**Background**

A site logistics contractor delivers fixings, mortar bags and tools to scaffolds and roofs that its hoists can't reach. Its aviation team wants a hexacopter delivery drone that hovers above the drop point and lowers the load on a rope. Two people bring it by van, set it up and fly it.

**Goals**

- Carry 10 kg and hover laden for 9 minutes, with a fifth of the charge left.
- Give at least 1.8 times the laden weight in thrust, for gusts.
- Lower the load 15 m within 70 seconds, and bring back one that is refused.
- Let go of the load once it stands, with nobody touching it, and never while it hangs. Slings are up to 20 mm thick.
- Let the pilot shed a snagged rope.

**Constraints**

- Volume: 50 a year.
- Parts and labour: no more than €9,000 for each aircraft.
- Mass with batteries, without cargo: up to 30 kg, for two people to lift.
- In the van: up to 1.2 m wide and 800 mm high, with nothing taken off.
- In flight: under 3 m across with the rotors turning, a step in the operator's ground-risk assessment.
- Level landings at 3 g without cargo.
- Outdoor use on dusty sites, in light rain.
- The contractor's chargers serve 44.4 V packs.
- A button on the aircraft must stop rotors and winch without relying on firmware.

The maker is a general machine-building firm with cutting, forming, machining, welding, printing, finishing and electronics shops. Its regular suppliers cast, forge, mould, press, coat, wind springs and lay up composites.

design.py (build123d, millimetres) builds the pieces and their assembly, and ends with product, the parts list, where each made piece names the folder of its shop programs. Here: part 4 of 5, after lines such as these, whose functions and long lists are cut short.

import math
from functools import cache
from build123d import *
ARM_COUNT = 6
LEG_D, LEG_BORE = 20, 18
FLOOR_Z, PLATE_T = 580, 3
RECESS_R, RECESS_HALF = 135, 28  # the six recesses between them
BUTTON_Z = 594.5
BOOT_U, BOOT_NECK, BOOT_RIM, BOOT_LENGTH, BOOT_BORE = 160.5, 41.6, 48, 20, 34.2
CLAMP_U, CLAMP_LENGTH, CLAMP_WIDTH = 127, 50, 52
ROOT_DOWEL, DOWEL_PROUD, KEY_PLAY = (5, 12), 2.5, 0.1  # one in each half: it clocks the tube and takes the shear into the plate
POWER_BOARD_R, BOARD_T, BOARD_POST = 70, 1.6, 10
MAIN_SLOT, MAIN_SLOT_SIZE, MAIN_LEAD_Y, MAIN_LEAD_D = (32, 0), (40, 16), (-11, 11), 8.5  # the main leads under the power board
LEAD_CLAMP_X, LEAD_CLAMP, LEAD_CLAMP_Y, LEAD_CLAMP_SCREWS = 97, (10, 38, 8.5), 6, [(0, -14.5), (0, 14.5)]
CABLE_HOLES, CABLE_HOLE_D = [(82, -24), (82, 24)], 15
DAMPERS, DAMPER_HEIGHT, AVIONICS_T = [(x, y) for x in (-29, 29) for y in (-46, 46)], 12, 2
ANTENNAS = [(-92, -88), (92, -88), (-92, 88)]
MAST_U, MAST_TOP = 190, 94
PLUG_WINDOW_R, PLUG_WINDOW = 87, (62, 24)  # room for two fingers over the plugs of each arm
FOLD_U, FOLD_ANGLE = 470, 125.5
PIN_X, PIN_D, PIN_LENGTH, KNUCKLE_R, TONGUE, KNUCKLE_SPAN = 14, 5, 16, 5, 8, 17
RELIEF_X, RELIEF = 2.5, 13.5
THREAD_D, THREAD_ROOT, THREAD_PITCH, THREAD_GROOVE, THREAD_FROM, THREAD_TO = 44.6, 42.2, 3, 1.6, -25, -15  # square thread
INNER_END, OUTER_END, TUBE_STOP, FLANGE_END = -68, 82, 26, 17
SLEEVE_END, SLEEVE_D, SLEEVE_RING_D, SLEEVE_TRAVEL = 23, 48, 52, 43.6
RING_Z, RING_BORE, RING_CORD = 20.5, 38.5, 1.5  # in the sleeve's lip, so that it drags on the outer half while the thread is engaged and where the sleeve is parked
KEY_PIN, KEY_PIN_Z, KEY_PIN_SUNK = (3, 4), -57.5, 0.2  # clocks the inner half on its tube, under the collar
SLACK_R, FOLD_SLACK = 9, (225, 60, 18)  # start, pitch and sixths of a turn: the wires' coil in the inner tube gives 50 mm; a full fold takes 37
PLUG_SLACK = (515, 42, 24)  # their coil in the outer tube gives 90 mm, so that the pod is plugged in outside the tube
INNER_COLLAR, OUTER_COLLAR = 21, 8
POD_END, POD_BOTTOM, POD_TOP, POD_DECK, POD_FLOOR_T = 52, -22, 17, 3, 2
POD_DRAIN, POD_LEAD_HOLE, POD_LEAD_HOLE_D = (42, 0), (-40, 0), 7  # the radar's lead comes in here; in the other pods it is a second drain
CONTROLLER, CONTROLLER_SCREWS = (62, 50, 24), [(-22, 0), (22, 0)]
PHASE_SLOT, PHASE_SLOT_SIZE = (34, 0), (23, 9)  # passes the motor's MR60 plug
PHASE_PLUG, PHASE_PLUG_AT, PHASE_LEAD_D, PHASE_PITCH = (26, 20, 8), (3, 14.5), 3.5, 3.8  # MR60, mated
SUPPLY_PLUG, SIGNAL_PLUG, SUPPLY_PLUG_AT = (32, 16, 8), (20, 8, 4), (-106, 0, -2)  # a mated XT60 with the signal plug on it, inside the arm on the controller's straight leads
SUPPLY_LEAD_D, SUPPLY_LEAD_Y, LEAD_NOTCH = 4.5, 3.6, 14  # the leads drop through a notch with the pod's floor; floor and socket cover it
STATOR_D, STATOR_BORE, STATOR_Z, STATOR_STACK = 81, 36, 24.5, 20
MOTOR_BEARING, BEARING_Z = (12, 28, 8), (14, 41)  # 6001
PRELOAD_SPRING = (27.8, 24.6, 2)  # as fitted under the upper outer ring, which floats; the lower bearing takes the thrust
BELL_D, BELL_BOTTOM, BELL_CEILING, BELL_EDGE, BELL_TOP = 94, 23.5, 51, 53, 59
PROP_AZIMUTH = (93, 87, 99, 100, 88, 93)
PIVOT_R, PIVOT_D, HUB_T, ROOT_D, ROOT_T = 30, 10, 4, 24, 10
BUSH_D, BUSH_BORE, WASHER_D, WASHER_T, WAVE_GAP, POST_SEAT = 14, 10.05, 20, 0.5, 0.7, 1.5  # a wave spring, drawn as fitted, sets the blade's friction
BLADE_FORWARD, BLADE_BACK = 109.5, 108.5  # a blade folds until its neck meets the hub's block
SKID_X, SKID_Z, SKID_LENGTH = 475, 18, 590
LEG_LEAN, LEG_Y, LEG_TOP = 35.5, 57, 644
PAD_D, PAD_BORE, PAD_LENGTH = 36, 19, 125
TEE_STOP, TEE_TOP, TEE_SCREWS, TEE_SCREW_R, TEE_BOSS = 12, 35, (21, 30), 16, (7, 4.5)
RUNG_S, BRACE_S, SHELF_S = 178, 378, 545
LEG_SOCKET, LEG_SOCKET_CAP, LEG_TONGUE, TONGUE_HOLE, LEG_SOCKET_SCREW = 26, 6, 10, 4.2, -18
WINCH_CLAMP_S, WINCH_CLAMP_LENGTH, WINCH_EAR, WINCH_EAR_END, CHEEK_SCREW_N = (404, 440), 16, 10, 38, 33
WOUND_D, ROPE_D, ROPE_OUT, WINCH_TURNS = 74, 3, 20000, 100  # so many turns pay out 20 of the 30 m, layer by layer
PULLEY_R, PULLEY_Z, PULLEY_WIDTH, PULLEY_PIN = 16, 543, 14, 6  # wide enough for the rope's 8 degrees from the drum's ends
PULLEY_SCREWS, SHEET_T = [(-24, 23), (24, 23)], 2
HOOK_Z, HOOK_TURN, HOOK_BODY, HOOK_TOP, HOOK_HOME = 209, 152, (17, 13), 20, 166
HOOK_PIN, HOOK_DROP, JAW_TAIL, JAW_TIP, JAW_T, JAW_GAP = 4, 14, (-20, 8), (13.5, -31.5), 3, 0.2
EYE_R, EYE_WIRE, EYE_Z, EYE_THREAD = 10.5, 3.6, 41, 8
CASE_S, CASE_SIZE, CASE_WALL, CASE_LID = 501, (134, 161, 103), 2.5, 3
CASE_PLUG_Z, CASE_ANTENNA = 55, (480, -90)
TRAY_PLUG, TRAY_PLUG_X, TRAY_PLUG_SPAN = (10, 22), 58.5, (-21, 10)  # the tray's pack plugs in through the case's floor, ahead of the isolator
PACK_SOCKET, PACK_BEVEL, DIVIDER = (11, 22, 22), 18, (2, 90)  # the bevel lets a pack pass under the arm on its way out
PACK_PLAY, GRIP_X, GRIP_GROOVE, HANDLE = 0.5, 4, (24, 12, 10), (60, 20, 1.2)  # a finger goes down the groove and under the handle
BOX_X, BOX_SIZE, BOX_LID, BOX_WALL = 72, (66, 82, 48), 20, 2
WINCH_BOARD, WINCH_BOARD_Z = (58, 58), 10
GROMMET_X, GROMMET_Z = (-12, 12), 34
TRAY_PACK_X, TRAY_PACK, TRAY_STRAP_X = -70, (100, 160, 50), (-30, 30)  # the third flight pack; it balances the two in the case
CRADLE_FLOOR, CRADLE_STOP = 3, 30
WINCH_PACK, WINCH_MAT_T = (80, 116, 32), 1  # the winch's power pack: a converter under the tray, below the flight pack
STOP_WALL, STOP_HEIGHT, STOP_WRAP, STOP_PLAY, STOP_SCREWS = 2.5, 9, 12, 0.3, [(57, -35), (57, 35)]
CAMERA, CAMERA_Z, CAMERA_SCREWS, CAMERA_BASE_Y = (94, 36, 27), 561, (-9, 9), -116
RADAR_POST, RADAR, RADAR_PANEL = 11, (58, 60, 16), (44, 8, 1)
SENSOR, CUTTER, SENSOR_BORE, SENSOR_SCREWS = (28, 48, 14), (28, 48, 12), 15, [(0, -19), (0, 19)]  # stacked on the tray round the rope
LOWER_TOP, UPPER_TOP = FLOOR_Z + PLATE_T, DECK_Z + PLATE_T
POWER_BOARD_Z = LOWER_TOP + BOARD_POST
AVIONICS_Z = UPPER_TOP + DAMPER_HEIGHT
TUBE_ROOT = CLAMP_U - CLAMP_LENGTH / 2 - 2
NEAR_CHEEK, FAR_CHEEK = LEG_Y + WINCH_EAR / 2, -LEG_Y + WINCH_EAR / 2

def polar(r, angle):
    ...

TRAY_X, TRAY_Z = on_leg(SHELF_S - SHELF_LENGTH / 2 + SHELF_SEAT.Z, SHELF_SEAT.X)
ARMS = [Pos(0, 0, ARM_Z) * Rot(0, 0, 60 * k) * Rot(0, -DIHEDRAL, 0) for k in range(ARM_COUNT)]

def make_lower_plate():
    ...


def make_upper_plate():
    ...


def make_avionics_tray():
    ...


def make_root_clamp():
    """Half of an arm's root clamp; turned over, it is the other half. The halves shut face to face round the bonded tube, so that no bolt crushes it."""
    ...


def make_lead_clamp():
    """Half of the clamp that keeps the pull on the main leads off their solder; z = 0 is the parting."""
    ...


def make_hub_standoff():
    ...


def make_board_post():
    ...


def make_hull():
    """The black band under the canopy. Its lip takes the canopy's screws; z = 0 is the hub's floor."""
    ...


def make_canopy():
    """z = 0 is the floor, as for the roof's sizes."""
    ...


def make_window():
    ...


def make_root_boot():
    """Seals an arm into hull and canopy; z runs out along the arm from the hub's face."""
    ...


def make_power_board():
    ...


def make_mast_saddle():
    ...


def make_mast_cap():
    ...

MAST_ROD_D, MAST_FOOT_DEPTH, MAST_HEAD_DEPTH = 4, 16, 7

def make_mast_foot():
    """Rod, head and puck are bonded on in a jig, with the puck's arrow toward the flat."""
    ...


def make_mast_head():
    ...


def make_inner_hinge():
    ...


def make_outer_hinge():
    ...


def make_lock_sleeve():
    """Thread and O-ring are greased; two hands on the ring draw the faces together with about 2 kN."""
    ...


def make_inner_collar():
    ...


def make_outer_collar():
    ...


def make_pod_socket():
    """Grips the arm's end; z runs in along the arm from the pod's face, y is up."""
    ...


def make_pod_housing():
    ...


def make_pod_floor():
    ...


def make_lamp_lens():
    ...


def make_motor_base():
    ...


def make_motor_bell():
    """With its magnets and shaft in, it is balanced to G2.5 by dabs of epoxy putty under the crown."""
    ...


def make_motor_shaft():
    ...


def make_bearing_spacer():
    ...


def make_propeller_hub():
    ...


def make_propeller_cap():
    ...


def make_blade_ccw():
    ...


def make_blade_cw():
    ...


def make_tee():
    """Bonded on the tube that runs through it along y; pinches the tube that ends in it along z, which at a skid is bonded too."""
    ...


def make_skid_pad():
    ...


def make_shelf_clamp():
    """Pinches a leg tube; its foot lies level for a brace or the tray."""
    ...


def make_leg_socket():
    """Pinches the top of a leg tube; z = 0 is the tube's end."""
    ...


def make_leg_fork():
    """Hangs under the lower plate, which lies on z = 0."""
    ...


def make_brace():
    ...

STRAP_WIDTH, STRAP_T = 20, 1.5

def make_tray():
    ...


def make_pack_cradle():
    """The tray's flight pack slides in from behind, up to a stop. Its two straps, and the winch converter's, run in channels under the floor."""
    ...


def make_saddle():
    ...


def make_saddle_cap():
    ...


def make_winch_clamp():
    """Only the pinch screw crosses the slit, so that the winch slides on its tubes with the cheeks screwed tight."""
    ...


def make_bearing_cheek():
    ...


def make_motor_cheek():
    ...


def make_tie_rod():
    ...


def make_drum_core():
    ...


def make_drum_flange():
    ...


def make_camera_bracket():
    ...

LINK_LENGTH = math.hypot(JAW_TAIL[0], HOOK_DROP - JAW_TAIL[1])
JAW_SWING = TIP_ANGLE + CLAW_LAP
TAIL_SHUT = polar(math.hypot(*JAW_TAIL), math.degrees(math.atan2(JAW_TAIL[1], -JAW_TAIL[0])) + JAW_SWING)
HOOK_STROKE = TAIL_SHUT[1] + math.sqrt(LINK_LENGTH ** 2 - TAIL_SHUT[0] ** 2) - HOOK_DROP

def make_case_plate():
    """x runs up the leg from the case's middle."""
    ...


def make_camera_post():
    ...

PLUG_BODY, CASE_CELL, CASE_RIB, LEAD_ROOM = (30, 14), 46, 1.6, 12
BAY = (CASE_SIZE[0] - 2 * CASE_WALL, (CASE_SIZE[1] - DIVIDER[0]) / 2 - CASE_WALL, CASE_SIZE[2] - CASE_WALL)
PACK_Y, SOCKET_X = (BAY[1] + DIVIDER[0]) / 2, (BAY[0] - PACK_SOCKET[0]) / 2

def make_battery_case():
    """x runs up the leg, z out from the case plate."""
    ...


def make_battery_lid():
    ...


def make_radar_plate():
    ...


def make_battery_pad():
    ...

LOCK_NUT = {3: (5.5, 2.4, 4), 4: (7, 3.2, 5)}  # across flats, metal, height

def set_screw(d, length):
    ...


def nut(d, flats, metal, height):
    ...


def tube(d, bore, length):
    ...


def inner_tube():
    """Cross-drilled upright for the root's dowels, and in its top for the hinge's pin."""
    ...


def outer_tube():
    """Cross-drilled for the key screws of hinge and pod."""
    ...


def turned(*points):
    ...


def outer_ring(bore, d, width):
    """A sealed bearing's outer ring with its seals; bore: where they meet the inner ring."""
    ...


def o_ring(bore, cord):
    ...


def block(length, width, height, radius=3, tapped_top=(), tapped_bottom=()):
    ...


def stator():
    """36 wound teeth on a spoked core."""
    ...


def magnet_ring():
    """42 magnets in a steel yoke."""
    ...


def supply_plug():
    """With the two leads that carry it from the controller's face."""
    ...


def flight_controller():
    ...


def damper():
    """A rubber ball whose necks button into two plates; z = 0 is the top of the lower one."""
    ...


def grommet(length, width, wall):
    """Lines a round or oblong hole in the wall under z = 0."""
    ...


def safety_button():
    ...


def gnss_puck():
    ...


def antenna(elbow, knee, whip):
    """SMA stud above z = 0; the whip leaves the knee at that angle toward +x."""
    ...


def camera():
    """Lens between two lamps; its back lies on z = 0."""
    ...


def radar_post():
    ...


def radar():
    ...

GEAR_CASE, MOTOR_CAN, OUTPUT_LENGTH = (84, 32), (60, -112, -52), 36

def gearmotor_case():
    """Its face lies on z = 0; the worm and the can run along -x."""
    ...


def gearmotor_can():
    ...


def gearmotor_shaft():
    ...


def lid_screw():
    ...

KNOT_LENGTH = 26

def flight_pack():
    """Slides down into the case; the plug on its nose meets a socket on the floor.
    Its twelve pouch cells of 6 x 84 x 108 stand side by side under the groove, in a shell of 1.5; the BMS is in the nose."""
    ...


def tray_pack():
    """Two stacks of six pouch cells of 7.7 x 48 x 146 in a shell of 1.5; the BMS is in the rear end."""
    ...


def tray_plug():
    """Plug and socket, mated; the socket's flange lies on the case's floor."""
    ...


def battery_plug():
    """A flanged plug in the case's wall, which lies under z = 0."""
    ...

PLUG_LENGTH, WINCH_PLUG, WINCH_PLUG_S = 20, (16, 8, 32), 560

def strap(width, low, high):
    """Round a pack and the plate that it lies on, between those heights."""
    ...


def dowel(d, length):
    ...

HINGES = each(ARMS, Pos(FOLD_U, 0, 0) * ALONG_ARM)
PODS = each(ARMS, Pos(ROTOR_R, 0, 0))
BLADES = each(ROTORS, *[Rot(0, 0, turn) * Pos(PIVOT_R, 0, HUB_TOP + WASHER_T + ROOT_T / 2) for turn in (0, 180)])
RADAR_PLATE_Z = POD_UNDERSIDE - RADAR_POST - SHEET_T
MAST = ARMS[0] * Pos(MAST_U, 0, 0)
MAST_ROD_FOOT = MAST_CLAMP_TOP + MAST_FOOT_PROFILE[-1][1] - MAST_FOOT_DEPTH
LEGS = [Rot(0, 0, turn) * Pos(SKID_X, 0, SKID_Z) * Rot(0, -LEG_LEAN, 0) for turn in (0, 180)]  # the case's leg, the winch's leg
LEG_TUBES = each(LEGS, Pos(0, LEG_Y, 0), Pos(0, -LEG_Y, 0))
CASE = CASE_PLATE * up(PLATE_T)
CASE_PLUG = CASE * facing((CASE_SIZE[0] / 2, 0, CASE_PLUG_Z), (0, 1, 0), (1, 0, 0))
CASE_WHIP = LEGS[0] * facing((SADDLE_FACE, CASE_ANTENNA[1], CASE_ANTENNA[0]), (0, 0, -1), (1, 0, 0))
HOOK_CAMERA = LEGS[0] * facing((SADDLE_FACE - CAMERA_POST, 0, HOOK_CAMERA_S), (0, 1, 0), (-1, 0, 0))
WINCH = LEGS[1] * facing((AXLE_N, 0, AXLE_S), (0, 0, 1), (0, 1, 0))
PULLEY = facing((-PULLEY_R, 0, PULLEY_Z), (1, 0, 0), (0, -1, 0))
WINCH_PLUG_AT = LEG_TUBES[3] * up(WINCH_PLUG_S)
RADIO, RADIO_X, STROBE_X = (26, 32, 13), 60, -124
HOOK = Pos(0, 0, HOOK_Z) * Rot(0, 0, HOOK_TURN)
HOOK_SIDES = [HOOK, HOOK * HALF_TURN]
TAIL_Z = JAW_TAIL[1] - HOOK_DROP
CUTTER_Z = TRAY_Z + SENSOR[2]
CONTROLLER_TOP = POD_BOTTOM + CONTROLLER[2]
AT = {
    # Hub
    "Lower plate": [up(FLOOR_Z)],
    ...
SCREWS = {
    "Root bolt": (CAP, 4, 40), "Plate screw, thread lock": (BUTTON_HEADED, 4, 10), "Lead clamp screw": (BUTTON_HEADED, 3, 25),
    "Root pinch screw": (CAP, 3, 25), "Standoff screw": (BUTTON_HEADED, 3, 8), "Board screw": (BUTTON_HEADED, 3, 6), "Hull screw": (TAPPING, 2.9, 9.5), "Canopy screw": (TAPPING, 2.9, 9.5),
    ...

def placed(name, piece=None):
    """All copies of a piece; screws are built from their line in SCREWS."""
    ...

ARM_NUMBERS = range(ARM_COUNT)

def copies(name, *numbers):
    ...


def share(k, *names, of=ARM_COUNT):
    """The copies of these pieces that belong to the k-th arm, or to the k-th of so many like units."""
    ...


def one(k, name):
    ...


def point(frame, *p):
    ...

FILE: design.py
def way(frame, *v):
    return [round(c, 6) for c in ((frame * Pos(*v)).position - frame.position).normalized()]


def lens(k):
    return one(k, "Red lens") if k < len(AT["Red lens"]) else one(k - len(AT["Red lens"]), "White lens")


def blades(k):
    return share(k // 2, "Blade CW" if k % 2 else "Blade CCW", of=ARM_COUNT // 2)


RADAR_PIECES = ("Radar post", "Radar plate", "Radar grommet", "Radar altimeter", "Radar screw")
ARM_PIECES = ("Outer hinge", "Pod key screw, thread lock", "Outer collar", "Outer collar screw", "Key screw, thread lock", "Outer arm tube", "Pod socket", "Socket screw, thread lock", "Socket pinch screw", "Pod housing", "Pod floor",
              "Floor screw", "Speed controller", "Phase plug", "Supply plug", "Controller screw", "Navigation lamp", "Motor base", "Motor screw, thread lock", "Stator", "Motor bearing outer ring",
              "Bearing wave spring")
ROTOR_PIECES = ("Motor bell", "Magnet ring", "Motor shaft", "Motor bearing inner ring", "Bearing spacer", "Shaft washer", "Shaft screw, thread lock", "Propeller hub", "Hub screw, thread lock", "Blade washer",
                "Blade wave washer", "Propeller cap", "Pivot screw, thread lock")
DRUM_PIECES = ("Drum core", "Winch output shaft", "Drum flange", "Flange screw", "Drum set screw, thread lock", "Drum axle", "Axle bearing inner ring", "Axle collar", "Thumb screw", "Rope")


def all_of(*names):
    return [copy for name in names for copy in copies(name)]


def body_list():
    bodies = {"frame": copies("Lower plate")}
    for k in ARM_NUMBERS:
        bodies[f"arm {k + 1}"] = share(k, *ARM_PIECES) + [lens(k)] + (all_of(*RADAR_PIECES) if k == 0 else [])
        bodies[f"sleeve {k + 1}"] = share(k, "Lock sleeve", "Sleeve O-ring")
        bodies[f"rotor {k + 1}"] = share(k, *ROTOR_PIECES)
        for letter, copy, bush in zip("ab", blades(k), share(k, "Blade bush")):
            bodies[f"blade {k + 1}{letter}"] = [copy, bush]
    return {**bodies, "drum": all_of(*DRUM_PIECES), "pulley": copies("Pulley"),
            "hook": all_of("Hook body", "Eye bolt, thread lock", "Rope knot", "Rope ferrule", "Spring anchor", "Hook spring", "Hook pin") + ["Hook clip-1"],
            "link a": ["Hook link-1", "Tail pin-1", "Hook clip-3"], "link b": ["Hook link-2", "Tail pin-2", "Hook clip-4"],
            "jaw a": ["Hook jaw-1"], "jaw b": ["Hook jaw-2"], "guide": ["Hook guide-1", "Centre pin-1", "Hook clip-2"]}


SLEEVE_TURNS = round(360 * SLEEVE_TRAVEL / THREAD_PITCH)
ROPE_PER_DEGREE = math.radians((WOUND_D - ROPE_D) / 2)
TONGS_SHUT = round(HOOK_STROKE, 2)
LINK_SWING = round(math.degrees(math.acos(TAIL_SHUT[0] / LINK_LENGTH) - math.acos(-JAW_TAIL[0] / LINK_LENGTH)), 1)
TAIL_SWING = round(LINK_SWING + JAW_SWING + 0.1, 1)


def blades_folded(k):
    """Both blades point back along the arm."""
    return {f"blade {k + 1}a": 180 - PROP_AZIMUTH[k], f"blade {k + 1}b": -PROP_AZIMUTH[k]}


def hinge(name, on, moves, frame, at=(0, 0, 0), axis=(0, 0, 1), **more):
    return {"name": name, "type": "hinge", "on": on, "moves": moves, "at": point(frame, *at), "axis": way(frame, *axis), **more}


def joint_list():
    """A lock sleeve draws the faces of its hinge together; run back, it lets the arm fold."""
    joints = []
    for k in ARM_NUMBERS:
        n, hand = k + 1, -1 if k % 2 else 1
        # Straight, the arm is held by the sleeve; folded, by the friction of its spring pin
        # The sleeve screws for its first three turns and slides the rest of its way; the O-ring's drag keeps it where it is left
        joints += [hinge(f"fold {n}", "frame", f"arm {n}", HINGES[k], (PIN_X, 0, 0), (0, 1, 0), range=[0, FOLD_ANGLE], holds_by=[one(k, "Hinge pin"), one(k, "Outer hinge")],
                         after={f"lock {n}": SLEEVE_TURNS, **blades_folded(k)}),
                   {**hinge(f"lock {n}", f"arm {n}", f"sleeve {n}", HINGES[k], range=[0, SLEEVE_TURNS]), "type": "screw", "pitch": THREAD_PITCH, "comes_out": True,
                    "holds_by": [one(k, "Sleeve O-ring"), one(k, "Outer hinge")]},
                   hinge(f"rotor {n}", f"arm {n}", f"rotor {n}", PODS[k], (0, 0, BELL_TOP), (0, 0, hand))]
        for j, letter in enumerate("ab"):
            joints.append(hinge(f"blade {n}{letter}", f"rotor {n}", f"blade {n}{letter}", BLADES[2 * k + j], range=sorted((hand * BLADE_FORWARD, -hand * BLADE_BACK)),
                                holds_by=[f"Blade washer-{4 * k + 2 * j + 2}", blades(k)[j]]))
    joints += [hinge("winch", "frame", "drum", WINCH, axis=(0, 0, -1), range=[round(-HOOK_HOME / ROPE_PER_DEGREE), 360 * WINCH_TURNS]),
               hinge("pulley", "frame", "pulley", PULLEY),
               {"name": "rope", "type": "cord", "on": "frame", "moves": "hook", "at": [0, 0, PULLEY_Z], "range": [-HOOK_HOME, ROPE_OUT]}]
    joints += [hinge(f"link {letter}", "hook", f"link {letter}", side, axis=(0, -1, 0), range=[0, LINK_SWING], holds_by="load") for letter, side in zip("ab", HOOK_SIDES)]
    joints += [hinge(f"jaw {letter}", f"link {letter}", f"jaw {letter}", side, (JAW_TAIL[0], 0, TAIL_Z), Y_SIDE, range=[0, TAIL_SWING]) for letter, side in zip("ab", HOOK_SIDES)]
    joints.append({"name": "tongs", "type": "slide", "on": "hook", "moves": "guide", "at": point(HOOK, 0, 0, -HOOK_DROP), "axis": way(HOOK, *BELOW), "range": [0, TONGS_SHUT], "holds_by": "load"})
    return joints


def stop_list():
    stops = [{"joint": "tongs", "at": 0, "between": ["Hook guide-1", "Hook pin-1"]}, {"joint": "tongs", "at": TONGS_SHUT, "between": copies("Hook jaw")}]
    for k in ARM_NUMBERS:
        n, hand = k + 1, -1 if k % 2 else 1
        stops += [{"joint": f"fold {n}", "at": at, "between": [one(k, "Outer hinge"), one(k, "Inner hinge")]} for at in (0, FOLD_ANGLE)]
        stops += [{"joint": f"lock {n}", "at": 0, "between": [one(k, "Lock sleeve"), one(k, "Outer hinge")]},
                  {"joint": f"lock {n}", "at": SLEEVE_TURNS, "between": [one(k, "Lock sleeve"), share(k, "Key screw, thread lock")[0]]}]
        stops += [{"joint": f"blade {n}{letter}", "at": hand * at, "between": [copy, one(k, "Propeller hub")]} for letter, copy in zip("ab", blades(k)) for at in (BLADE_FORWARD, -BLADE_BACK)]
    return stops


def join_list():
    def pairs(first, second, how):
        """Each copy of the one piece with the copy of the other that it belongs to."""
        count = max(len(AT[first]), len(AT[second]))
        return [[one(n * len(AT[first]) // count, first), one(n * len(AT[second]) // count, second), how] for n in range(count)]

    kinds = {
        "clamp": [("Inner collar", "Inner hinge"), ("Outer collar", "Outer hinge"), ("Pod socket", "Outer arm tube"), ("Shelf clamp", "Leg tube"),
                  ("Leg socket", "Leg tube")],
        # Strobe, radios, flight controller and puck sit on adhesive pads; the arm tubes are pinched by the collars as well as bonded
        "glue": [("Root clamp", "Inner arm tube"), ("Inner hinge", "Inner arm tube"), ("Outer hinge", "Outer arm tube"), ("Navigation lamp", "Pod housing"), ("Stator", "Motor base"), ("Magnet ring", "Motor bell"),
                 ("Window", "Canopy"), ("Strobe lamp", "Upper plate"), ("Receiver", "Upper plate"), ("Telemetry radio", "Upper plate"), ("Flight controller", "Avionics tray"),
                 ("Mast rod", "Mast foot"), ("Mast rod", "Mast head"), ("GNSS puck", "Mast head"), ("Battery pad", "Battery lid"), ("Battery plug", "Battery case"),
                 ("Pack socket", "Battery case"), ("Tray plug", "Battery case"), ("Converter mat", "Tray")],
        # The boots are stretched on, and the knurled inserts are melted in
        "press": [("Root boot", "Inner arm tube"), ("Hinge pin", "Inner hinge"), ("Motor shaft", "Motor bell"), ("Root dowel", "Root clamp"), ("Key pin", "Inner hinge"),
                  ("Skid pad", "Skid tube"), ("Case insert", "Battery case"), ("Axle bearing outer ring", "Bearing flange")],
        "snap": [("Damper", "Upper plate"), ("Damper", "Avionics tray"), ("Grommet", "Driver box"), ("Lead grommet", "Lower plate"), ("Plate grommet", "Lower plate"),
                 ("Window grommet", "Upper plate")],
        "crimp": [("Rope ferrule", "Rope knot")],
        "tie": [("Converter strap", "Winch converter"), ("Cradle strap", "Tray battery"), ("Cable tie", "Winch plug")],
        # The rope's end is tied through the core, and the turns that stay on the drum carry its pull
        "linked": [("Rope", "Drum core"), ("Rope knot", "Eye bolt, thread lock")],
    }
    joins = [join for how, listed in kinds.items() for first, second in listed for join in pairs(first, second, how)]
    joins += [[lens(k), one(k, "Pod housing"), "glue"] for k in ARM_NUMBERS]
    joins += [[one(0, name), "Inner arm tube-1", "clamp"] for name in ("Mast saddle", "Mast cap")] + [["Cable tie-1", "Leg tube-4", "tie"]]
    joins += [[copy, one(0, plate), "snap"] for copy, plate in zip(copies("Radar grommet"), ("Pod floor", "Radar plate"))]
    for k in ARM_NUMBERS:  # only the lower outer ring is pressed in
        joins += [[share(k, "Motor bearing outer ring")[0], one(k, "Motor base"), "press"], *[[bush, copy, "press"] for bush, copy in zip(share(k, "Blade bush"), blades(k))]]
    for leg in range(len(LEGS)):  # a foot's tee is pinched on its leg tube as well as bonded
        tees = share(leg, "Tee", of=2)
        for tube_, foot, rung in zip(share(leg, "Leg tube", of=2), tees[:2], tees[2:]):
            joins += [[foot, one(leg, "Skid tube"), "glue"], [foot, tube_, "glue"], [rung, tube_, "glue"], [rung, one(leg, "Rung tube"), "clamp"]]
    for n in range(4):
        joins += [[one(n, name), one(n // 2, "Leg tube"), "clamp"] for name in ("Saddle", "Saddle cap")] + [[one(n, "Winch clamp"), one(2 + n // 2, "Leg tube"), "clamp"]]
    return joins


# ---------------------------------------------------------------- Cables

RED, BLACK_WIRE, GREY_WIRE, BLUE_ROPE = "#c81818 rubber", "black rubber", "#707070 rubber", "#1c86e8 plastic"
HUB = Location()


def cable(d, finish, *runs):
    """runs: (body, frame, points). The cable's direction at each point is halfway between those of the steps before and after it."""
    stops = [(body, Vector(point(frame, *p))) for body, frame, points in runs for p in points]
    path = [p for _, p in stops]
    steps = [(b - a).normalized() for a, b in zip(path, path[1:])]
    ways = [steps[0], *[(a + b).normalized() for a, b in zip(steps, steps[1:])], steps[-1]]
    return {"d": d, "finish": finish, "through": [[body, [round(v, 2) for v in p], [round(v, 4) for v in w]] for (body, p), w in zip(stops, ways)]}


def fixed(*points, frame=HUB):
    return "frame", frame, points


def along_arm(k, y, z, outward=True):
    """From the tube's root to the pod's plug, with a coil of slack in each tube."""
    def coil(start, pitch, sixths):
        return [tuple(Vector(start + n * pitch / 6, y, z) + Vector(0, *polar(SLACK_R * min(1, n / 3, (sixths - n) / 3), 60 * n))) for n in range(sixths + 1)]

    inner = [(TUBE_ROOT, y, z), (CLAMP_U + 40, y, z), *coil(*FOLD_SLACK), (FOLD_U - TUBE_STOP, y, z), (FOLD_U - RELIEF, y, z)]
    outer = [(FOLD_U + RELIEF, y, z), (FOLD_U + TUBE_STOP, y, z), *coil(*PLUG_SLACK)]
    runs = [("frame", ARMS[k], inner), (f"arm {k + 1}", ARMS[k], outer)]
    return runs if outward else [(body, frame, points[::-1]) for body, frame, points in runs[::-1]]


def arm_cables(k):
    """The supply and signal leads pass the folding joint in a braided sleeve, which is left out"""
    arm, turn, socket = f"arm {k + 1}", Rot(0, 0, 60 * k), POWER_BOARD_Z + BOARD_T
    face, (plug, _, level_) = -CONTROLLER[0] / 2, SUPPLY_PLUG_AT
    signal = level_ + (SUPPLY_PLUG[2] + SIGNAL_PLUG[2]) / 2
    cables = [cable(SUPPLY_LEAD_D, finish, fixed((POWER_BOARD_R - 4, y * 1.2, socket + 3), (POWER_BOARD_R + 10, y * 1.2, socket + 4), frame=turn), *along_arm(k, y, 0),
                    (arm, PODS[k], [(plug - SUPPLY_PLUG[0] / 2 - u, y * 1.2, level_) for u in (5, 0)])) for finish, y in ((RED, 3), (BLACK_WIRE, -3))]
    cables.append(cable(3, GREY_WIRE, fixed((POWER_BOARD_R - 4, 18, socket + 1.5), (POWER_BOARD_R + 6, 16, socket + 2), (POWER_BOARD_R + 22, 4, socket + 6), frame=turn), *along_arm(k, 0, 4),
                        (arm, PODS[k], [(plug - SIGNAL_PLUG[0] / 2 - u, 0, signal) for u in (10, 0)])))
    cables.append(cable(3, GREY_WIRE, (arm, PODS[k], [(plug + SIGNAL_PLUG[0] / 2, 0, signal), (plug + SUPPLY_PLUG[0] / 2 + 5, 0, signal), (face - 10, 0, 0.4), (face, 0, 0.4)])))
    # The phase leads lie in a loop on the controller, so that it can be lowered and unplugged
    (x, _), (plug_x, loop), z = PHASE_SLOT, PHASE_PLUG_AT, CONTROLLER_TOP + PHASE_PLUG[2] / 2
    end = plug_x - PHASE_PLUG[0] / 2
    for finish, y in zip(("#2050c8 rubber", "#e0c020 rubber", "#e07820 rubber"), (-PHASE_PITCH, 0, PHASE_PITCH)):
        bend = [(end - 4 + u, v, z) for u, v in (polar(loop - y, angle) for angle in (270, 225, 180, 135, 90))]
        cables.append(cable(PHASE_LEAD_D, finish, (arm, PODS[k], [(x, y, STATOR_Z - 3.5), (x, y, POD_TOP), (x - 3.3, y, z + 3.3), (x - 11, y - 2, z), (6, y - 11.5, z), *bend, (end, loop - y, z)])))
    cables += [cable(1.5, finish, (arm, PODS[k], [(-face, y, -10), (POD_END - 7.5, y, -10)])) for finish, y in ((RED, 2), (BLACK_WIRE, -2))]
    return cables


def cable_list():
    board, pilot, radio = POWER_BOARD_Z + BOARD_T, AVIONICS_Z + AVIONICS_T + 9, UPPER_TOP + 7
    box, bridge = TRAY_Z + GROMMET_Z, TRAY_Z + WINCH_BOARD_Z + BOARD_T
    cables = [c for k in ARM_NUMBERS for c in arm_cables(k)]
    for finish, y, side in zip((BLACK_WIRE, RED), MAIN_LEAD_Y, (-1, 1)):
        gripped = [(LEAD_CLAMP_X + u, side * LEAD_CLAMP_Y, FLOOR_Z - LEAD_CLAMP[2]) for u in (30, 6, -6, -12)]
        cables.append(cable(MAIN_LEAD_D, finish, fixed((-side * 7, 0, PLUG_LENGTH), (-side * 7, 0, PLUG_LENGTH + 12), frame=CASE_PLUG),
                            fixed((168, side * 6, 568), *gripped, (70, side * 8, 566.5), (57.5, y, 563.5), (39.5, y, 571), (MAIN_SLOT[0], y, 589), (MAIN_SLOT[0], y, POWER_BOARD_Z))))
        x = (BAY[0] - LEAD_ROOM) / 2 - side * 3
        cables += [cable(6, finish, fixed((x, pack * (PACK_Y - PACK_SOCKET[1] / 2), 14), (x, pack * 13.3, 21.5), (x, pack * 7, 37), (x, pack * 7, CASE_PLUG_Z - PLUG_BODY[1] / 2), frame=CASE)) for pack in (-1, 1)]
        cables.append(cable(6, finish, fixed((x, 0, TRAY_PLUG_SPAN[1]), (x, 0, CASE_PLUG_Z - PLUG_BODY[1] / 2), frame=CASE)))
        u, edge, lying = side * 3.2, TRAY_PACK_X + TRAY_PACK[0] / 2, TRAY_Z + 3.2
        cables.append(cable(6, finish, fixed((edge, 58 + u, TRAY_Z + 18), (edge + 10, 58 + u, TRAY_Z + 17), (edge + 45, 57 + u, lying + 1), (55, 56 + u, lying), (95, 56 + u, lying),
                                             (117 + u, 47 + 0.6 * u, lying), (125 + u, 28 + u, lying + 3), (132, 9 + 1.5 * u, lying + 12)),
                            fixed(*[(TRAY_PLUG_X, -side * 5, TRAY_PLUG_SPAN[0] - z) for z in (8, 0)], frame=CASE)))
        x, hung = side * 3.5, TRAY_Z - PLATE_T - WINCH_PACK[2] / 2
        v = side * 2  # the converter's supply comes down from the power board between the main leads
        cables.append(cable(2.5, finish, fixed((TRAY_PACK_X + WINCH_PACK[0] / 2, v - 40, hung), (-14, v - 40, hung), (0.7 * v, 0.7 * v - 46, hung), (6 + v, -60, hung), (6 + v, -71, hung + 5),
                                               (6 + v, -76, TRAY_Z - 3), (10 + v, -74, TRAY_Z + 17), (20 + v, -46, 510), (30 + v, -12, 550), (MAIN_SLOT[0] + v, 0, 572), (MAIN_SLOT[0] + v, 0, POWER_BOARD_Z))))
        cables.append(cable(3.5, finish, fixed((TRAY_PACK_X - WINCH_PACK[0] / 2, 40, hung - x), (-150, 40, hung - x), (-166 - x, 40, hung + 8 - x / 2), (-169 - x, 40, TRAY_Z + 1)),
                            fixed((x, LEG_D / 2 + 6, -14), (x, LEG_D / 2 + WINCH_PLUG[1] / 2, 0), frame=WINCH_PLUG_AT)))
        cables.append(cable(3.5, finish, fixed(*[(x, LEG_D / 2 + WINCH_PLUG[1] / 2, WINCH_PLUG[2] + z) for z in (0, 6)], frame=WINCH_PLUG_AT),
                            fixed((-117, 42 + x, 513), (-100, 42 + x, 514), (-70, 46 + x, 508), (-20, 58 + x, 503), (20, 68 + x, 491), (BOX_X + GROMMET_X[0] - 8 + x, 64, box), *[(BOX_X + GROMMET_X[0] + 0.6 * x, y, box - z) for y, z in ((47, 0), (38, 1))],
                                  (BOX_X + GROMMET_X[0] + 0.8 * x, 29, box - 6), (BOX_X + GROMMET_X[0] + x, 25, box - 15), (BOX_X + GROMMET_X[0] + x, 24, bridge))))
    return cables + [
        cable(3, BLUE_ROPE, fixed((-314, 0, 454.5), (-PULLEY_R - 5, 0, PULLEY_Z + PULLEY_R - 0.8), (-5, 0, PULLEY_Z + 11.6), (0, 0, PULLEY_Z))),
        cable(3, BLUE_ROPE, fixed((0, 0, PULLEY_Z)), ("hook", HOOK, [(0, 0, EYE_Z + EYE_R + KNOT_LENGTH)])),
        cable(10, BLACK_WIRE, fixed((BOX_X + 16, 7, bridge + 4), (BOX_X + 14, 17, box - 8), *[(BOX_X + GROMMET_X[1], y, box) for y in (36, 47)], (76, 73, 485), (45, 84, 497), (-10, 62, 515), (-65, 34, 530), (-108, 26, 523),
                                    (-150, 26, 478), (-173, 26, 437), (-196, 26, 398), (-203, 35, 368), (-213, 58, 342), (-235, 84, 326), (-268, 90, 319), (-297, 83, 324))),
        cable(4, BLACK_WIRE, fixed((-14, 38, FAR_CHEEK - 14), (-30, 41, FAR_CHEEK - 14), (-47, 26, FAR_CHEEK - 20), (-55, 2.5, FAR_CHEEK - 28), frame=WINCH)),
        cable(3, RED, fixed((SENSOR[0] / 2, -8, TRAY_Z + 7), (24, -13, TRAY_Z + 6), (31, -30, TRAY_Z + 4), (41, -47, TRAY_Z + 3), (BOX_X, -50, TRAY_Z + 3), (108, -47, TRAY_Z + 3), (126, -35, TRAY_Z + 7), (132, -21, TRAY_Z + 15),
                            (129, -8, box - 8), (BOX_X + 48, -2, box - 1), (BOX_X + 40, -2, box), (BOX_X + 29, -2, box), (BOX_X + 22, -10, box - 10), (BOX_X + 23, -14.5, bridge))),
        cable(2, BLACK_WIRE, fixed((CUTTER[0] / 2, 6, CUTTER_Z + 6), (25, 7, CUTTER_Z + 12), (32, 10, TRAY_Z + 62), (52, 24, 540), (76, 28, 564), (79.5, 27, 578), (79, 28, 590), (76, 30, 606), (66, 31, 614),
                                   (56, 31, 608), (54, 31, board))),
        cable(3, BLACK_WIRE, fixed((BOX_X + 23, -3, bridge), (BOX_X + 22, -1, box - 12), (BOX_X + 25, 1, box - 3.5), (BOX_X + 33, 2, box), (BOX_X + 43, 4, box + 3), (122, 16, 505), (92, 25, 555), (84, 26, 576), (84, 26, 596),
                                   (76, 26, 611), (56, 23, 614), (45, 20, 606), (44, 19, board))),
        cable(3.5, GREY_WIRE, fixed((14, -31, board), (15, -34, 608), (27, -70, 618), (31, -82, 634), (20, -78, pilot), (-4, -62, pilot), (-8, -40, pilot))),
        cable(3, GREY_WIRE, fixed((-37, -35, board), (-40, -33, 608), (-74, -14, 616), (-87, -3, 630), (-84, 3, radio), (-RADIO_X - RADIO[0] / 2, 6, radio))),
        cable(5, GREY_WIRE, fixed((14, 30, board), (22, 44, 608), (38, 70, 618), (42, 76, 636), (30, 74, pilot), (10, 60, pilot), (6, 40, pilot))),
        cable(4, GREY_WIRE, fixed((-RADIO_X, 0, UPPER_TOP + RADIO[2]), (-RADIO_X + 12, 0, pilot), (-22, 0, pilot))),
        cable(4, GREY_WIRE, fixed((RADIO_X, 0, UPPER_TOP + RADIO[2]), (RADIO_X - 12, 0, pilot), (22, 0, pilot))),
        cable(2, BLACK_WIRE, fixed((STROBE_X + 12, 8, UPPER_TOP + 5), (-95, 14, 646), (-50, 18, pilot), (-22, 18, pilot))),
        cable(2, BLACK_WIRE, fixed((0, 16 - RECESS_R, BUTTON_Z), (4, -108, 597), (14, -86, 608), (24, -50, 612), (27, -35, 607), (27, -31, board))),
        cable(1.8, BLACK_WIRE, fixed((*ANTENNAS[0], FLOOR_Z + 9), (-93, -83, 601), (-95, -50, 614), (-86, -27, 624), (-85, -24, 636), (-80, -15, radio), (-73, -10, radio))),
        cable(1.8, BLACK_WIRE, fixed((*ANTENNAS[1], FLOOR_Z + 9), (90, -83, 601), (62, -74, 616), (48, -72, 634), (40, -62, 640), (0, -58, 640), (-45, -60, 640), (-58, -40, radio), (-56, -16, radio))),
        cable(1.8, BLACK_WIRE, fixed((*ANTENNAS[2], FLOOR_Z + 9), (-90, 83, 601), (-62, 74, 616), (-48, 72, 634), (-40, 62, 640), (0, 58, 640), (45, 60, 640), (58, 40, radio), (58, 16, radio))),
        cable(3.5, BLACK_WIRE, fixed((160.5, 8, 707.5), (158, 8, 699), (160, 8, 688), (168, 10, 667), (175, 18, 645), (174, 31, 615), (168, 34, 578), (145, 34, 566), (95, 24, 566), (82, 23, 575), (80.5, 22, 588), (80, 22, 628),
                                     (76, 21, 642), (60, 14, pilot + 4), (22, 12, pilot))),
        cable(3, BLACK_WIRE, fixed((28, -RECESS_R, CAMERA_Z), (29, -115, CAMERA_Z), (41, -82, 568), (44, -78, 582), (56, -72, 600), (50, -80, 628), (42, -80, 638), (0, -70, 638), (-50, -68, 638),
                                   (-66, -42, radio), (-64, -16, radio))),
        cable(3, BLACK_WIRE, fixed((-24, 0, 0), (-24.5, -3, -9), (-25, -13, -16), (-26, -35, -18), frame=HOOK_CAMERA), fixed((175, -28, 450), (150, -30, 495), (105, -28, 550), (85, -26, 574), (85, -26, 628),
                                                                                                       (83, -27, 638), (74, -30, 643), (55, -32, 641), (0, -30, 640), (-40, -22, 640), (-47, -10, radio))),
        cable(1.8, BLACK_WIRE, fixed((0, 0, 9), (-6, 0, 16), (-30, -2, 12), frame=CASE_WHIP), fixed((165, -92, 505), (128, -88, 505), (92, -70, 512), (78, -45, 530), (79, -26, 552), (80, -21, 574), (80, -21, 628), (77, -22, 638),
                                                                                                    (55, -24, 638), (0, -20, 638), (-38, -8, 638), (-47, -4, radio))),
        cable(2.5, BLACK_WIRE, ("arm 1", PODS[0], [(-RADAR[0] / 2, 0, RADAR_PLATE_Z - 11), (-37, 0, RADAR_PLATE_Z - 8), (*POD_LEAD_HOLE, RADAR_PLATE_Z), (*POD_LEAD_HOLE, POD_BOTTOM), (-40, 4, -16), (-40, 10, -10),
                                                  (-42, 11, -3), (-47, 7, 3), (-54, 5, 5), (-85, 6.5, 5), (-122, 6.5, 5)]),
              *along_arm(0, 4, 5, False), fixed((92, -2, 614), (87, -12, 626), (85, -16, 640), (60, -20, pilot), (22, -18, pilot))),
    ]


# ---------------------------------------------------------------- Order of assembly

def put(copy_names, local=(0, 0, 1), travel=None):
    """Steps for copies that each come from that side of their own frame; a screw travels its length."""
    steps = {}
    for copy in [copy_names] if isinstance(copy_names, str) else copy_names:
        name, number = copy.rsplit("-", 1)
        side = way(AT[name][int(number) - 1], *local)
        steps.setdefault(tuple(round(v, 4) for v in side), {"put": [], "from": side, "travel": travel or SCREWS[name][2] + 2})["put"].append(copy)
    return list(steps.values())


def between_tubes(copy_names, leg):
    """Screws that reach their holes sideways, between a leg's tubes."""
    steps = [step for copy in copy_names for step in put(copy, travel=24)]
    return [{"put": step["put"], "path": [[round(step["travel"] * v, 2) for v in step["from"]], [round(-80 * v, 2) for v in way(leg, *X_SIDE)]]} for step in steps]


def screwed_on(copy, frame, lead, engaged, travel):
    axis = Vector(way(frame, *ABOVE))
    return [{"put": [copy], "path": [[round(v, 3) for v in axis * length] for length in (engaged, travel - engaged)], "lead": lead, "at": point(frame, 0, 0, 0)}]


def group(name, first, *steps):
    return [{"group": name, "steps": [{"put": [first]}, *[step for listed in steps for step in listed]]}]


def bring(name, frame, local, travel):
    return [{"put": [f"@{name}"], "from": way(frame, *local), "travel": travel}]


def in_place(copy, how):
    return [{"put": [copy], "in_place": how}]


def bearing(kind, number, local, travel):
    return put([f"{kind} bearing outer ring-{number}", f"{kind} bearing inner ring-{number}"], local, travel)


ABOVE, BELOW, X_SIDE, Y_SIDE = (0, 0, 1), (0, 0, -1), (1, 0, 0), (0, 1, 0)


def winch_steps():
    far, near = (1, 2), (3, 4)
    if LEG_TUBES[2].position.Y < 0:
        far, near = near, far
    return [*group("drum", "Drum core-1", put("Drum flange-1", BELOW, 6), put("Drum flange-2", ABOVE, 6), put(copies("Flange screw")), put("Drum axle-1", ABOVE, 35), put("Drum set screw, thread lock-3", ABOVE, 20)),
            *group("bearing cheek", "Bearing flange-1", bearing("Axle", 1, ABOVE, 8), put("Bearing cheek-1", ABOVE, 5), put(copies("Bearing flange screw"))),
            *group("winch", "Motor cheek-1", put(copies("Winch clamp", *far), (0, -1, 0), 10), put(copies("Cheek screw", *far)), put(copies("Tie rod"), ABOVE, 10), put(copies("Tie rod screw", 1, 2)),
                   put(all_of("Winch gear case", "Winch motor can", "Winch output shaft"), BELOW, OUTPUT_LENGTH + 4), put(copies("Gearmotor screw, thread lock")),
                   bring("drum", WINCH, ABOVE, 30), put(copies("Drum set screw, thread lock", 1, 2), ABOVE, 20), in_place("Rope-1", "wound"), bring("bearing cheek", WINCH, ABOVE, 32), put(copies("Tie rod screw", 3, 4)),
                   put("Axle collar-1", ABOVE, 15), put("Thumb screw-1", ABOVE, 10), put(copies("Winch clamp", *near), (0, -1, 0), 10), put(copies("Cheek screw", *near)))]

def leg_steps(leg):
    def own(name):
        return share(leg, name, of=2)

    tees, tee_screws, shelves, shelf_screws = own("Tee"), own("Tee screw"), own("Shelf clamp"), own("Shelf pinch screw")
    winch = bring("winch", LEGS[leg], ABOVE, LEG_TOP - WINCH_CLAMP_S[0] + 15) + between_tubes(copies("Winch pinch screw"), LEGS[leg]) if leg else []
    return [*group(f"skid {leg + 1}", own("Skid tube")[0], *[[{"put": [tee], "from": way(LEGS[leg], 0, y, 0), "travel": SKID_LENGTH / 2 - LEG_Y + 20}] for tee, y in zip(tees, (1, -1))],
                   put(own("Skid pad"), ABOVE, PAD_LENGTH + 5)),
            *group(f"leg {leg + 1}", own("Rung tube")[0], put(tees[2:], BELOW, 28), put(tee_screws[4:]), put(own("Leg tube"), ABOVE, RUNG_S + 10), bring(f"skid {leg + 1}", LEGS[leg], BELOW, 28),
                   put(tee_screws[:4]), put(shelves[::2], ABOVE, LEG_TOP - BRACE_S + 20), put(shelf_screws[:2] + shelf_screws[4:6]), winch,
                   put(shelves[1::2], ABOVE, LEG_TOP - SHELF_S + 20), put(shelf_screws[2:4] + shelf_screws[6:]), put(own("Leg socket"), ABOVE, LEG_SOCKET + 4), between_tubes(own("Leg socket screw"), LEGS[leg]))]


def arm_steps(k):
    """The leads are drawn through the arm before their plugs are soldered on, and meet the controller's outside the tube, before the pod goes on.
    Each arm is screwed to the lower plate as it is laid in."""
    def own(*names):
        return share(k, *names)

    def second_half(name):
        return share(ARM_COUNT + k, name, of=2 * ARM_COUNT)

    n, pod, plug_reach = k + 1, PODS[k], SUPPLY_PLUG[0] / 2 - SUPPLY_PLUG_AT[0] - POD_END + 6
    floor_screws, radar, radar_grommet = put(own("Floor screw")), [], []
    if k == 0:
        radar = group("radar", "Radar altimeter-1", put("Radar plate-1", ABOVE, 5), put(copies("Radar screw")), put("Radar grommet-2", ABOVE, 6))
        radar_grommet = put("Radar grommet-1", BELOW, 6)
        floor_screws = put(copies("Radar post"), ABOVE, 10) + bring("radar", pod, BELOW, 10) + floor_screws
    return [*group(f"bell {n}", one(k, "Motor bell"), put(own("Magnet ring"), BELOW, 25), put(own("Motor shaft"), ABOVE, 50)),
            *group(f"motor {n}", one(k, "Motor base"), put(own("Bearing wave spring"), ABOVE, 14), bearing("Motor", 2 * n, ABOVE, 12), put(own("Bearing spacer"), BELOW, 32),
                   bearing("Motor", 2 * n - 1, BELOW, 12), put(own("Stator"), ABOVE, 32), bring(f"bell {n}", pod, ABOVE, 40), put(own("Shaft washer"), ABOVE, 5), put(own("Shaft screw, thread lock"))),
            *group(f"floor {n}", one(k, "Pod floor"), radar_grommet, put(own("Speed controller", "Phase plug", "Supply plug"), ABOVE, 5), put(own("Controller screw"))), *radar,
            *group(f"pod {n}", one(k, "Pod housing"), bring(f"motor {n}", pod, ABOVE, 10), put(own("Motor screw, thread lock")), put(own("Navigation lamp"), (-1, 0, 0), 36), put(lens(k), ABOVE, 6),
                   bring(f"floor {n}", pod, BELOW, 36), floor_screws, put(own("Pod socket"), ABOVE, plug_reach), put(own("Socket screw, thread lock"))),
            *group(f"sleeve {n}", one(k, "Lock sleeve"), put(own("Sleeve O-ring"), ABOVE, 6)),
            *group(f"arm {n}", one(k, "Inner hinge"), put(own("Outer hinge"), ABOVE, 15), put(own("Hinge pin"), ABOVE, 32),
                   screwed_on(f"@sleeve {n}", HINGES[k], THREAD_PITCH, 4 * THREAD_PITCH, OUTER_END - THREAD_FROM + 5), put(own("Outer collar"), ABOVE, 12), put(own("Outer arm tube"), ABOVE, OUTER_END - TUBE_STOP + 5),
                   put(own("Key screw, thread lock", "Outer collar screw")), put(own("Inner arm tube"), BELOW, -INNER_END - TUBE_STOP + 5), put(own("Key pin"), ABOVE, 8),
                   put(own("Inner collar"), BELOW, FOLD_U + INNER_END + INNER_COLLAR - TUBE_ROOT + 5), put(own("Inner collar screw")),
                   put(own("Root boot"), BELOW, BOOT_U + BOOT_LENGTH - TUBE_ROOT + 5), bring(f"pod {n}", pod, X_SIDE, plug_reach), put(own("Pod key screw, thread lock")), put(own("Socket pinch screw")),
                   put(own("Root clamp"), BELOW, 25), put(own("Root dowel"), BELOW, ROOT_DOWEL[1]), put(own("Root pinch screw"))),
            *bring(f"arm {n}", HUB, ABOVE, 45), *put(second_half("Root bolt")), *put(second_half("Plate screw, thread lock"))]


def propeller_steps(k):
    washers = share(k, "Blade washer")
    bushed = [step for copy, bush in zip(blades(k), share(k, "Blade bush")) for step in group(copy.lower(), copy, put(bush, ABOVE, ROOT_T + 2))]
    return [*bushed, *group(f"propeller {k + 1}", one(k, "Propeller hub"), put(washers[::2], ABOVE, 16), *[bring(copy.lower(), PODS[k], ABOVE, 16) for copy in blades(k)], put(washers[1::2], ABOVE, 5),
                            put(share(k, "Blade wave washer"), ABOVE, 5), put(one(k, "Propeller cap"), ABOVE, 5), put(share(k, "Pivot screw, thread lock"))),
            *bring(f"propeller {k + 1}", PODS[k], ABOVE, 25), *put(share(k, "Hub screw, thread lock"))]


def order_list():
    # Every machine screw without a lock nut, but for the lid's, and the spring's anchor go in with thread lock, and both boards get a conformal coat first
    def screws(*names):
        return [step for name in names for step in put(copies(name))]

    def pieces(name, local, travel):
        return put(copies(name), local, travel)

    lift = [round(v, 2) for v in Vector(way(CASE, *ABOVE)) * CASE_SIZE[2]]
    standoff_screws = copies("Standoff screw")
    return [
        {"put": ["Lower plate-1"]}, *put(all_of("Plate grommet", "Lead grommet"), ABOVE, 8), *pieces("Leg fork", BELOW, 10), *screws("Fork screw, thread lock"),
        *group("pulley", "Pulley bracket-2", pieces("Pulley pin", ABOVE, 28), pieces("Pulley", BELOW, 26), put("Pulley bracket-1", Y_SIDE, 8), pieces("Pulley clip", (-1, 0, 0), 10)),
        *bring("pulley", HUB, BELOW, 10), *screws("Pulley screw"), *pieces("Pulley nut", ABOVE, 10),
        *group("front camera", "Lamp camera-1", put(copies("Camera lamp", 1, 2), ABOVE, 5), pieces("Camera bracket", Y_SIDE, 5), screws("Camera screw")),
        *group("hull", "Hull-1", pieces("Safety button", ABOVE, 20), pieces("Button nut", ABOVE, 18)), *bring("hull", HUB, ABOVE, 15), *screws("Hull screw"),
        *bring("front camera", HUB, BELOW, 10), *screws("Bracket screw"), *pieces("Bracket nut", ABOVE, 8),
        *pieces("Hub standoff", ABOVE, 40), *pieces("Board post", ABOVE, 40), *put(standoff_screws[:-ARM_COUNT]), *pieces("Power board", ABOVE, 45), *screws("Board screw"),
        *put("Lead clamp-1", BELOW, 10), *put("Lead clamp-2", ABOVE, 10), *screws("Lead clamp screw"), *pieces("Lead clamp nut", ABOVE, 8),
        *leg_steps(0), *winch_steps(), *leg_steps(1), *bring("leg 1", HUB, BELOW, 30), *bring("leg 2", HUB, BELOW, 30), *screws("Fork bolt"),
        *pieces("Straight antenna", BELOW, 12), *pieces("Slanted antenna", BELOW, 12), *put(copies("Antenna nut", 1, 2, 3), ABOVE, 10),
        *[step for k in ARM_NUMBERS for step in arm_steps(k)],
        *pieces("Upper plate", ABOVE, 10), *put(share(0, "Root bolt", of=2)), *put(share(0, "Plate screw, thread lock", of=2)), *put(standoff_screws[-ARM_COUNT:]), *pieces("Window grommet", ABOVE, 8),
        *pieces("Damper", ABOVE, 8), *pieces("Avionics tray", ABOVE, 8), *pieces("Flight controller", ABOVE, 10), *put(all_of("Receiver", "Telemetry radio", "Strobe lamp"), ABOVE, 20),
        *pieces("Saddle", Y_SIDE, 15), *pieces("Saddle cap", Y_SIDE, 15),
        *group("driver box", "Driver box-1", pieces("Winch board", ABOVE, 50), screws("Winch board screw"), pieces("Grommet", ABOVE, 6), pieces("Driver lid", BELOW, 5), screws("Box lid screw")),
        *group("tray", "Tray-1", pieces("Fairlead", BELOW, 5), pieces("Hook home sensor", ABOVE, 5), pieces("Rope cutter", ABOVE, 5), screws("Sensor screw"),
               bring("driver box", HUB, ABOVE, 5), screws("Box screw"), pieces("Pack cradle", ABOVE, 5), pieces("Pack stop", ABOVE, 5),
               screws("Pack stop screw"), pieces("Converter mat", ABOVE, STOP_HEIGHT + 3), pieces("Winch converter", ABOVE, STOP_HEIGHT + 3), in_place("Converter strap-1", "threaded")),
        *bring("tray", HUB, BELOW, 90), *put(copies("Shelf screw")[1::2]), *pieces("Brace", BELOW, 15), *put(copies("Shelf screw")[::2]),
        *pieces("Winch plug", Y_SIDE, 12), *in_place("Cable tie-1", "tied"),
        *group("case", "Battery case-1", pieces("Case insert", ABOVE, 10), pieces("Pack socket", ABOVE, CASE_SIZE[2]), pieces("Tray plug", ABOVE, CASE_SIZE[2] - TRAY_PLUG_SPAN[0]), pieces("Battery plug", ABOVE, 16), pieces("Case plate", BELOW, 5),
               screws("Case screw"), pieces("Video antenna", BELOW, 12), put("Antenna nut-4", ABOVE, 10)),
        *bring("case", CASE, ABOVE, 15), *screws("Saddle bolt"),
        *group("hook camera", "Lamp camera-2", put(copies("Camera lamp", 3, 4), ABOVE, 5)), *pieces("Camera post", BELOW, 45), *bring("hook camera", HOOK_CAMERA, ABOVE, 20), *screws("Camera bolt"),
        *[{"put": share(n, "Flight battery", "Pack handle", of=2), "path": [lift, [0, side * 100, 0]]} for n, side in enumerate((1, -1))],
        *pieces("Tray battery", Y_SIDE, TRAY_PACK[1] + 5), *[step for copy in copies("Cradle strap") for step in in_place(copy, "threaded")],
        *group("battery lid", "Battery lid-1", pieces("Battery pad", BELOW, 5)), *bring("battery lid", CASE, ABOVE, 10), *pieces("Lid screw", ABOVE, 12),
        *group("canopy", "Canopy-1", pieces("Window", ABOVE, 6)), *bring("canopy", HUB, ABOVE, 90), *screws("Canopy screw"),
        *group("mast", "Mast foot-1", pieces("Mast rod", ABOVE, 20), pieces("Mast head", ABOVE, 10), pieces("GNSS puck", ABOVE, 5)),
        *pieces("Mast saddle", Y_SIDE, 25), *pieces("Mast cap", Y_SIDE, 25), *screws("Mast screw"), *bring("mast", MAST, ABOVE, 10), *pieces("Mast set screw, thread lock", ABOVE, 30),
        *group("hook", "Hook jaw-1", put("Hook jaw-2", BELOW, 8), pieces("Centre pin", ABOVE, 24), put("Hook link-1", ABOVE, 5), put("Hook link-2", ABOVE, 5), pieces("Tail pin", ABOVE, 18),
               put(copies("Hook clip", 3, 4), (-1, 0, 0), 6), pieces("Hook body", ABOVE, 18), put("Hook pin-1", ABOVE, 20), pieces("Hook guide", BELOW, 18),
               put(copies("Hook clip", 1, 2), (-1, 0, 0), 6), pieces("Spring anchor", ABOVE, 6),
               pieces("Hook spring", (0, -1, 0), 10), pieces("Eye bolt, thread lock", ABOVE, 14), in_place("Rope knot-1", "tied"), in_place("Rope ferrule-1", "threaded")),
        *bring("hook", HUB, BELOW, 20),
        *[step for k in ARM_NUMBERS for step in propeller_steps(k)],
    ]


def rotors(turns):
    return {f"rotor {k + 1}": 360 * turns for k in ARM_NUMBERS}


def paid_out(length):
    return {"winch": round(length / ROPE_PER_DEGREE), "pulley": -round(math.degrees(length / PULLEY_R))}


def jaws(shut):
    return {"tongs": shut * TONGS_SHUT}


if __name__ == "__main__":
    assembly = Compound(children=[
        *placed("Lower plate", make_lower_plate()),  # Lower plate
        *placed("Upper plate", make_upper_plate()),  # Upper plate
        *placed("Root clamp", make_root_clamp()),  # Root clamp
        *placed("Root pinch screw"),  # Root pinch screw
        *placed("Root dowel", dowel(*ROOT_DOWEL)),  # Root dowel
        *placed("Root bolt"),  # Root bolt
        *placed("Plate screw, thread lock"),  # Plate screw, thread lock
        *placed("Plate grommet", grommet(CABLE_HOLE_D, CABLE_HOLE_D, PLATE_T)),  # Plate grommet
        *placed("Window grommet", grommet(*PLUG_WINDOW, PLATE_T)),  # Window grommet
        *placed("Lead grommet", grommet(*MAIN_SLOT_SIZE, PLATE_T)),  # Lead grommet
        *placed("Lead clamp", make_lead_clamp()),  # Lead clamp
        *placed("Lead clamp screw"),  # Lead clamp screw
        *placed("Lead clamp nut", nut(3, *LOCK_NUT[3])),  # Lead clamp nut
        *placed("Hub standoff", make_hub_standoff()),  # Hub standoff
        *placed("Standoff screw"),  # Standoff screw
        *placed("Board post", make_board_post()),  # Board post
        *placed("Power board", make_power_board()),  # Power board
        *placed("Board screw"),  # Board screw
        *placed("Hull", make_hull()),  # Hull
        *placed("Hull screw"),  # Hull screw
        *placed("Safety button", safety_button()),  # Safety button
        *placed("Button nut", nut(10, 16, 5, 5)),  # Button nut
        *placed("Canopy", make_canopy()),  # Canopy
        *placed("Canopy screw"),  # Canopy screw
        *placed("Window", make_window()),  # Window
        *placed("Strobe lamp", block(24, 32, 9)),  # Strobe lamp
        *placed("Damper", damper()),  # Damper
        *placed("Avionics tray", make_avionics_tray()),  # Avionics tray
        *placed("Flight controller", flight_controller()),  # Flight controller
        *placed("Receiver", block(*RADIO)),  # Receiver
        *placed("Telemetry radio", block(*RADIO)),  # Telemetry radio
        *placed("Straight antenna", antenna(0, 22, 75)),  # Straight antenna
        *placed("Slanted antenna", antenna(50, 35, 108)),  # Slanted antenna
        *placed("Video antenna", antenna(70, 22, 90)),  # Video antenna
        *placed("Antenna nut", nut(6, 10, 3.2, 3.2)),  # Antenna nut
        *placed("Camera bracket", make_camera_bracket()),  # Camera bracket
        *placed("Bracket screw"),  # Bracket screw
        *placed("Bracket nut", nut(3, *LOCK_NUT[3])),  # Bracket nut
        *placed("Lamp camera", camera()),  # Lamp camera
        *placed("Camera screw"),  # Camera screw
        *placed("Camera lamp", tube(15, 0, 2)),  # Camera lamp
        *placed("Mast saddle", make_mast_saddle()),  # Mast saddle
        *placed("Mast cap", make_mast_cap()),  # Mast cap
        *placed("Mast screw"),  # Mast screw
        *placed("Mast foot", make_mast_foot()),  # Mast foot
        *placed("Mast set screw, thread lock", set_screw(3, 6)),  # Mast set screw, thread lock
        *placed("Mast rod", tube(MAST_ROD_D, 0, MAST_TOP - MAST_ROD_FOOT)),  # Mast rod
        *placed("Mast head", make_mast_head()),  # Mast head
        *placed("GNSS puck", gnss_puck()),  # GNSS puck
        *placed("Root boot", make_root_boot()),  # Root boot
        *placed("Inner arm tube", inner_tube()),  # Inner arm tube
        *placed("Inner hinge", make_inner_hinge()),  # Inner hinge
        *placed("Inner collar", make_inner_collar()),  # Inner collar
        *placed("Inner collar screw"),  # Inner collar screw
        *placed("Key pin", dowel(*KEY_PIN)),  # Key pin
        *placed("Hinge pin", tube(PIN_D, 2.5, PIN_LENGTH)),  # Hinge pin
        *placed("Outer hinge", make_outer_hinge()),  # Outer hinge
        *placed("Sleeve O-ring", o_ring(RING_BORE, RING_CORD)),  # Sleeve O-ring
        *placed("Lock sleeve", make_lock_sleeve()),  # Lock sleeve
        *placed("Outer collar", make_outer_collar()),  # Outer collar
        *placed("Outer collar screw"),  # Outer collar screw
        *placed("Key screw, thread lock"),  # Key screw, thread lock
        *placed("Outer arm tube", outer_tube()),  # Outer arm tube
        *placed("Pod socket", make_pod_socket()),  # Pod socket
        *placed("Socket screw, thread lock"),  # Socket screw, thread lock
        *placed("Socket pinch screw"),  # Socket pinch screw
        *placed("Pod key screw, thread lock"),  # Pod key screw, thread lock
        *placed("Pod housing", make_pod_housing()),  # Pod housing
        *placed("Pod floor", make_pod_floor()),  # Pod floor
        *placed("Floor screw"),  # Floor screw
        *placed("Speed controller", block(*CONTROLLER, 4, tapped_bottom=CONTROLLER_SCREWS)),  # Speed controller
        *placed("Phase plug", block(*PHASE_PLUG, 1)),  # Phase plug
        *placed("Supply plug", supply_plug()),  # Supply plug
        *placed("Controller screw"),  # Controller screw
        *placed("Red lens", make_lamp_lens()),  # Red lens
        *placed("White lens", make_lamp_lens()),  # White lens
        *placed("Navigation lamp", block(30, 14, 5, 2)),  # Navigation lamp
        *placed("Radar post", radar_post()),  # Radar post
        *placed("Radar plate", make_radar_plate()),  # Radar plate
        *placed("Radar grommet", grommet(POD_LEAD_HOLE_D, POD_LEAD_HOLE_D, SHEET_T)),  # Radar grommet
        *placed("Radar altimeter", radar()),  # Radar altimeter
        *placed("Radar screw"),  # Radar screw
        *placed("Motor base", make_motor_base()),  # Motor base
        *placed("Motor screw, thread lock"),  # Motor screw, thread lock
        *placed("Stator", stator()),  # Stator
        *placed("Motor bearing outer ring", outer_ring(17.3, *MOTOR_BEARING[1:])),  # Motor bearing outer ring
        *placed("Motor bearing inner ring", tube(17.1, MOTOR_BEARING[0], MOTOR_BEARING[2])),  # Motor bearing inner ring
        *placed("Bearing wave spring", tube(*PRELOAD_SPRING)),  # Bearing wave spring
        *placed("Bearing spacer", make_bearing_spacer()),  # Bearing spacer
        *placed("Motor shaft", make_motor_shaft()),  # Motor shaft
        *placed("Shaft washer", tube(15, 5.3, 1.2)),  # Shaft washer
        *placed("Shaft screw, thread lock"),  # Shaft screw, thread lock
        *placed("Motor bell", make_motor_bell()),  # Motor bell
        *placed("Magnet ring", magnet_ring()),  # Magnet ring
        *placed("Propeller hub", make_propeller_hub()),  # Propeller hub
        *placed("Hub screw, thread lock"),  # Hub screw, thread lock
        *placed("Blade washer", tube(WASHER_D, PIVOT_D + 0.2, WASHER_T)),  # Blade washer
        *placed("Blade wave washer", tube(WASHER_D, PIVOT_D + 0.5, WAVE_GAP)),  # Blade wave washer
        *placed("Blade bush", tube(BUSH_D, BUSH_BORE, ROOT_T)),  # Blade bush
        *placed("Blade CCW", make_blade_ccw()),  # Blade CCW
        *placed("Blade CW", make_blade_cw()),  # Blade CW
        *placed("Propeller cap", make_propeller_cap()),  # Propeller cap
        *placed("Pivot screw, thread lock"),  # Pivot screw, thread lock
        *placed("Leg tube", tube(LEG_D, LEG_BORE, LEG_TOP - TEE_STOP)),  # Leg tube
        *placed("Skid tube", tube(LEG_D, LEG_BORE, SKID_LENGTH)),  # Skid tube
        *placed("Rung tube", tube(LEG_D, LEG_BORE, 2 * (LEG_Y - TEE_STOP))),  # Rung tube
        *placed("Skid pad", make_skid_pad()),  # Skid pad
        *placed("Tee", make_tee()),  # Tee
        *placed("Tee screw"),  # Tee screw
        *placed("Shelf clamp", make_shelf_clamp()),  # Shelf clamp
        *placed("Shelf pinch screw"),  # Shelf pinch screw
        *placed("Shelf screw"),  # Shelf screw
        *placed("Brace", make_brace()),  # Brace
        *placed("Tray", make_tray()),  # Tray
        *placed("Leg socket", make_leg_socket()),  # Leg socket
        *placed("Leg socket screw"),  # Leg socket screw
        *placed("Leg fork", make_leg_fork()),  # Leg fork
        *placed("Fork screw, thread lock"),  # Fork screw, thread lock
        *placed("Fork bolt"),  # Fork bolt
        *placed("Saddle", make_saddle()),  # Saddle
        *placed("Saddle cap", make_saddle_cap()),  # Saddle cap
        *placed("Saddle bolt"),  # Saddle bolt
        *placed("Case plate", make_case_plate()),  # Case plate
        *placed("Battery case", make_battery_case()),  # Battery case
        *placed("Case screw"),  # Case screw
        *placed("Case insert", turned((2, 0), (2.5, 0), (2.5, -8), (2, -8))),  # Case insert
        *placed("Flight battery", flight_pack()),  # Flight battery
        *placed("Pack handle", block(*HANDLE, 1)),  # Pack handle
        *placed("Pack socket", block(*PACK_SOCKET, 1)),  # Pack socket
        *placed("Battery pad", make_battery_pad()),  # Battery pad
        *placed("Battery lid", make_battery_lid()),  # Battery lid
        *placed("Lid screw", lid_screw()),  # Lid screw
        *placed("Battery plug", battery_plug()),  # Battery plug
        *placed("Pack cradle", make_pack_cradle()),  # Pack cradle
        *placed("Tray battery", tray_pack()),  # Tray battery
        *placed("Cradle strap", strap(TRAY_PACK[1], STRAP_T, CRADLE_FLOOR + TRAY_PACK[2])),  # Cradle strap
        *placed("Tray plug", tray_plug()),  # Tray plug
        *placed("Camera post", make_camera_post()),  # Camera post
        *placed("Camera bolt"),  # Camera bolt
        *placed("Winch clamp", make_winch_clamp()),  # Winch clamp
        *placed("Winch pinch screw"),  # Winch pinch screw
        *placed("Cheek screw"),  # Cheek screw
        *placed("Bearing cheek", make_bearing_cheek()),  # Bearing cheek
        *placed("Motor cheek", make_motor_cheek()),  # Motor cheek
        *placed("Tie rod", make_tie_rod()),  # Tie rod
        *placed("Tie rod screw"),  # Tie rod screw
        *placed("Winch gear case", gearmotor_case()),  # Winch gear case
        *placed("Winch motor can", gearmotor_can()),  # Winch motor can
        *placed("Winch output shaft", gearmotor_shaft()),  # Winch output shaft
        *placed("Gearmotor screw, thread lock"),  # Gearmotor screw, thread lock
        *placed("Drum core", make_drum_core()),  # Drum core
        *placed("Drum flange", make_drum_flange()),  # Drum flange
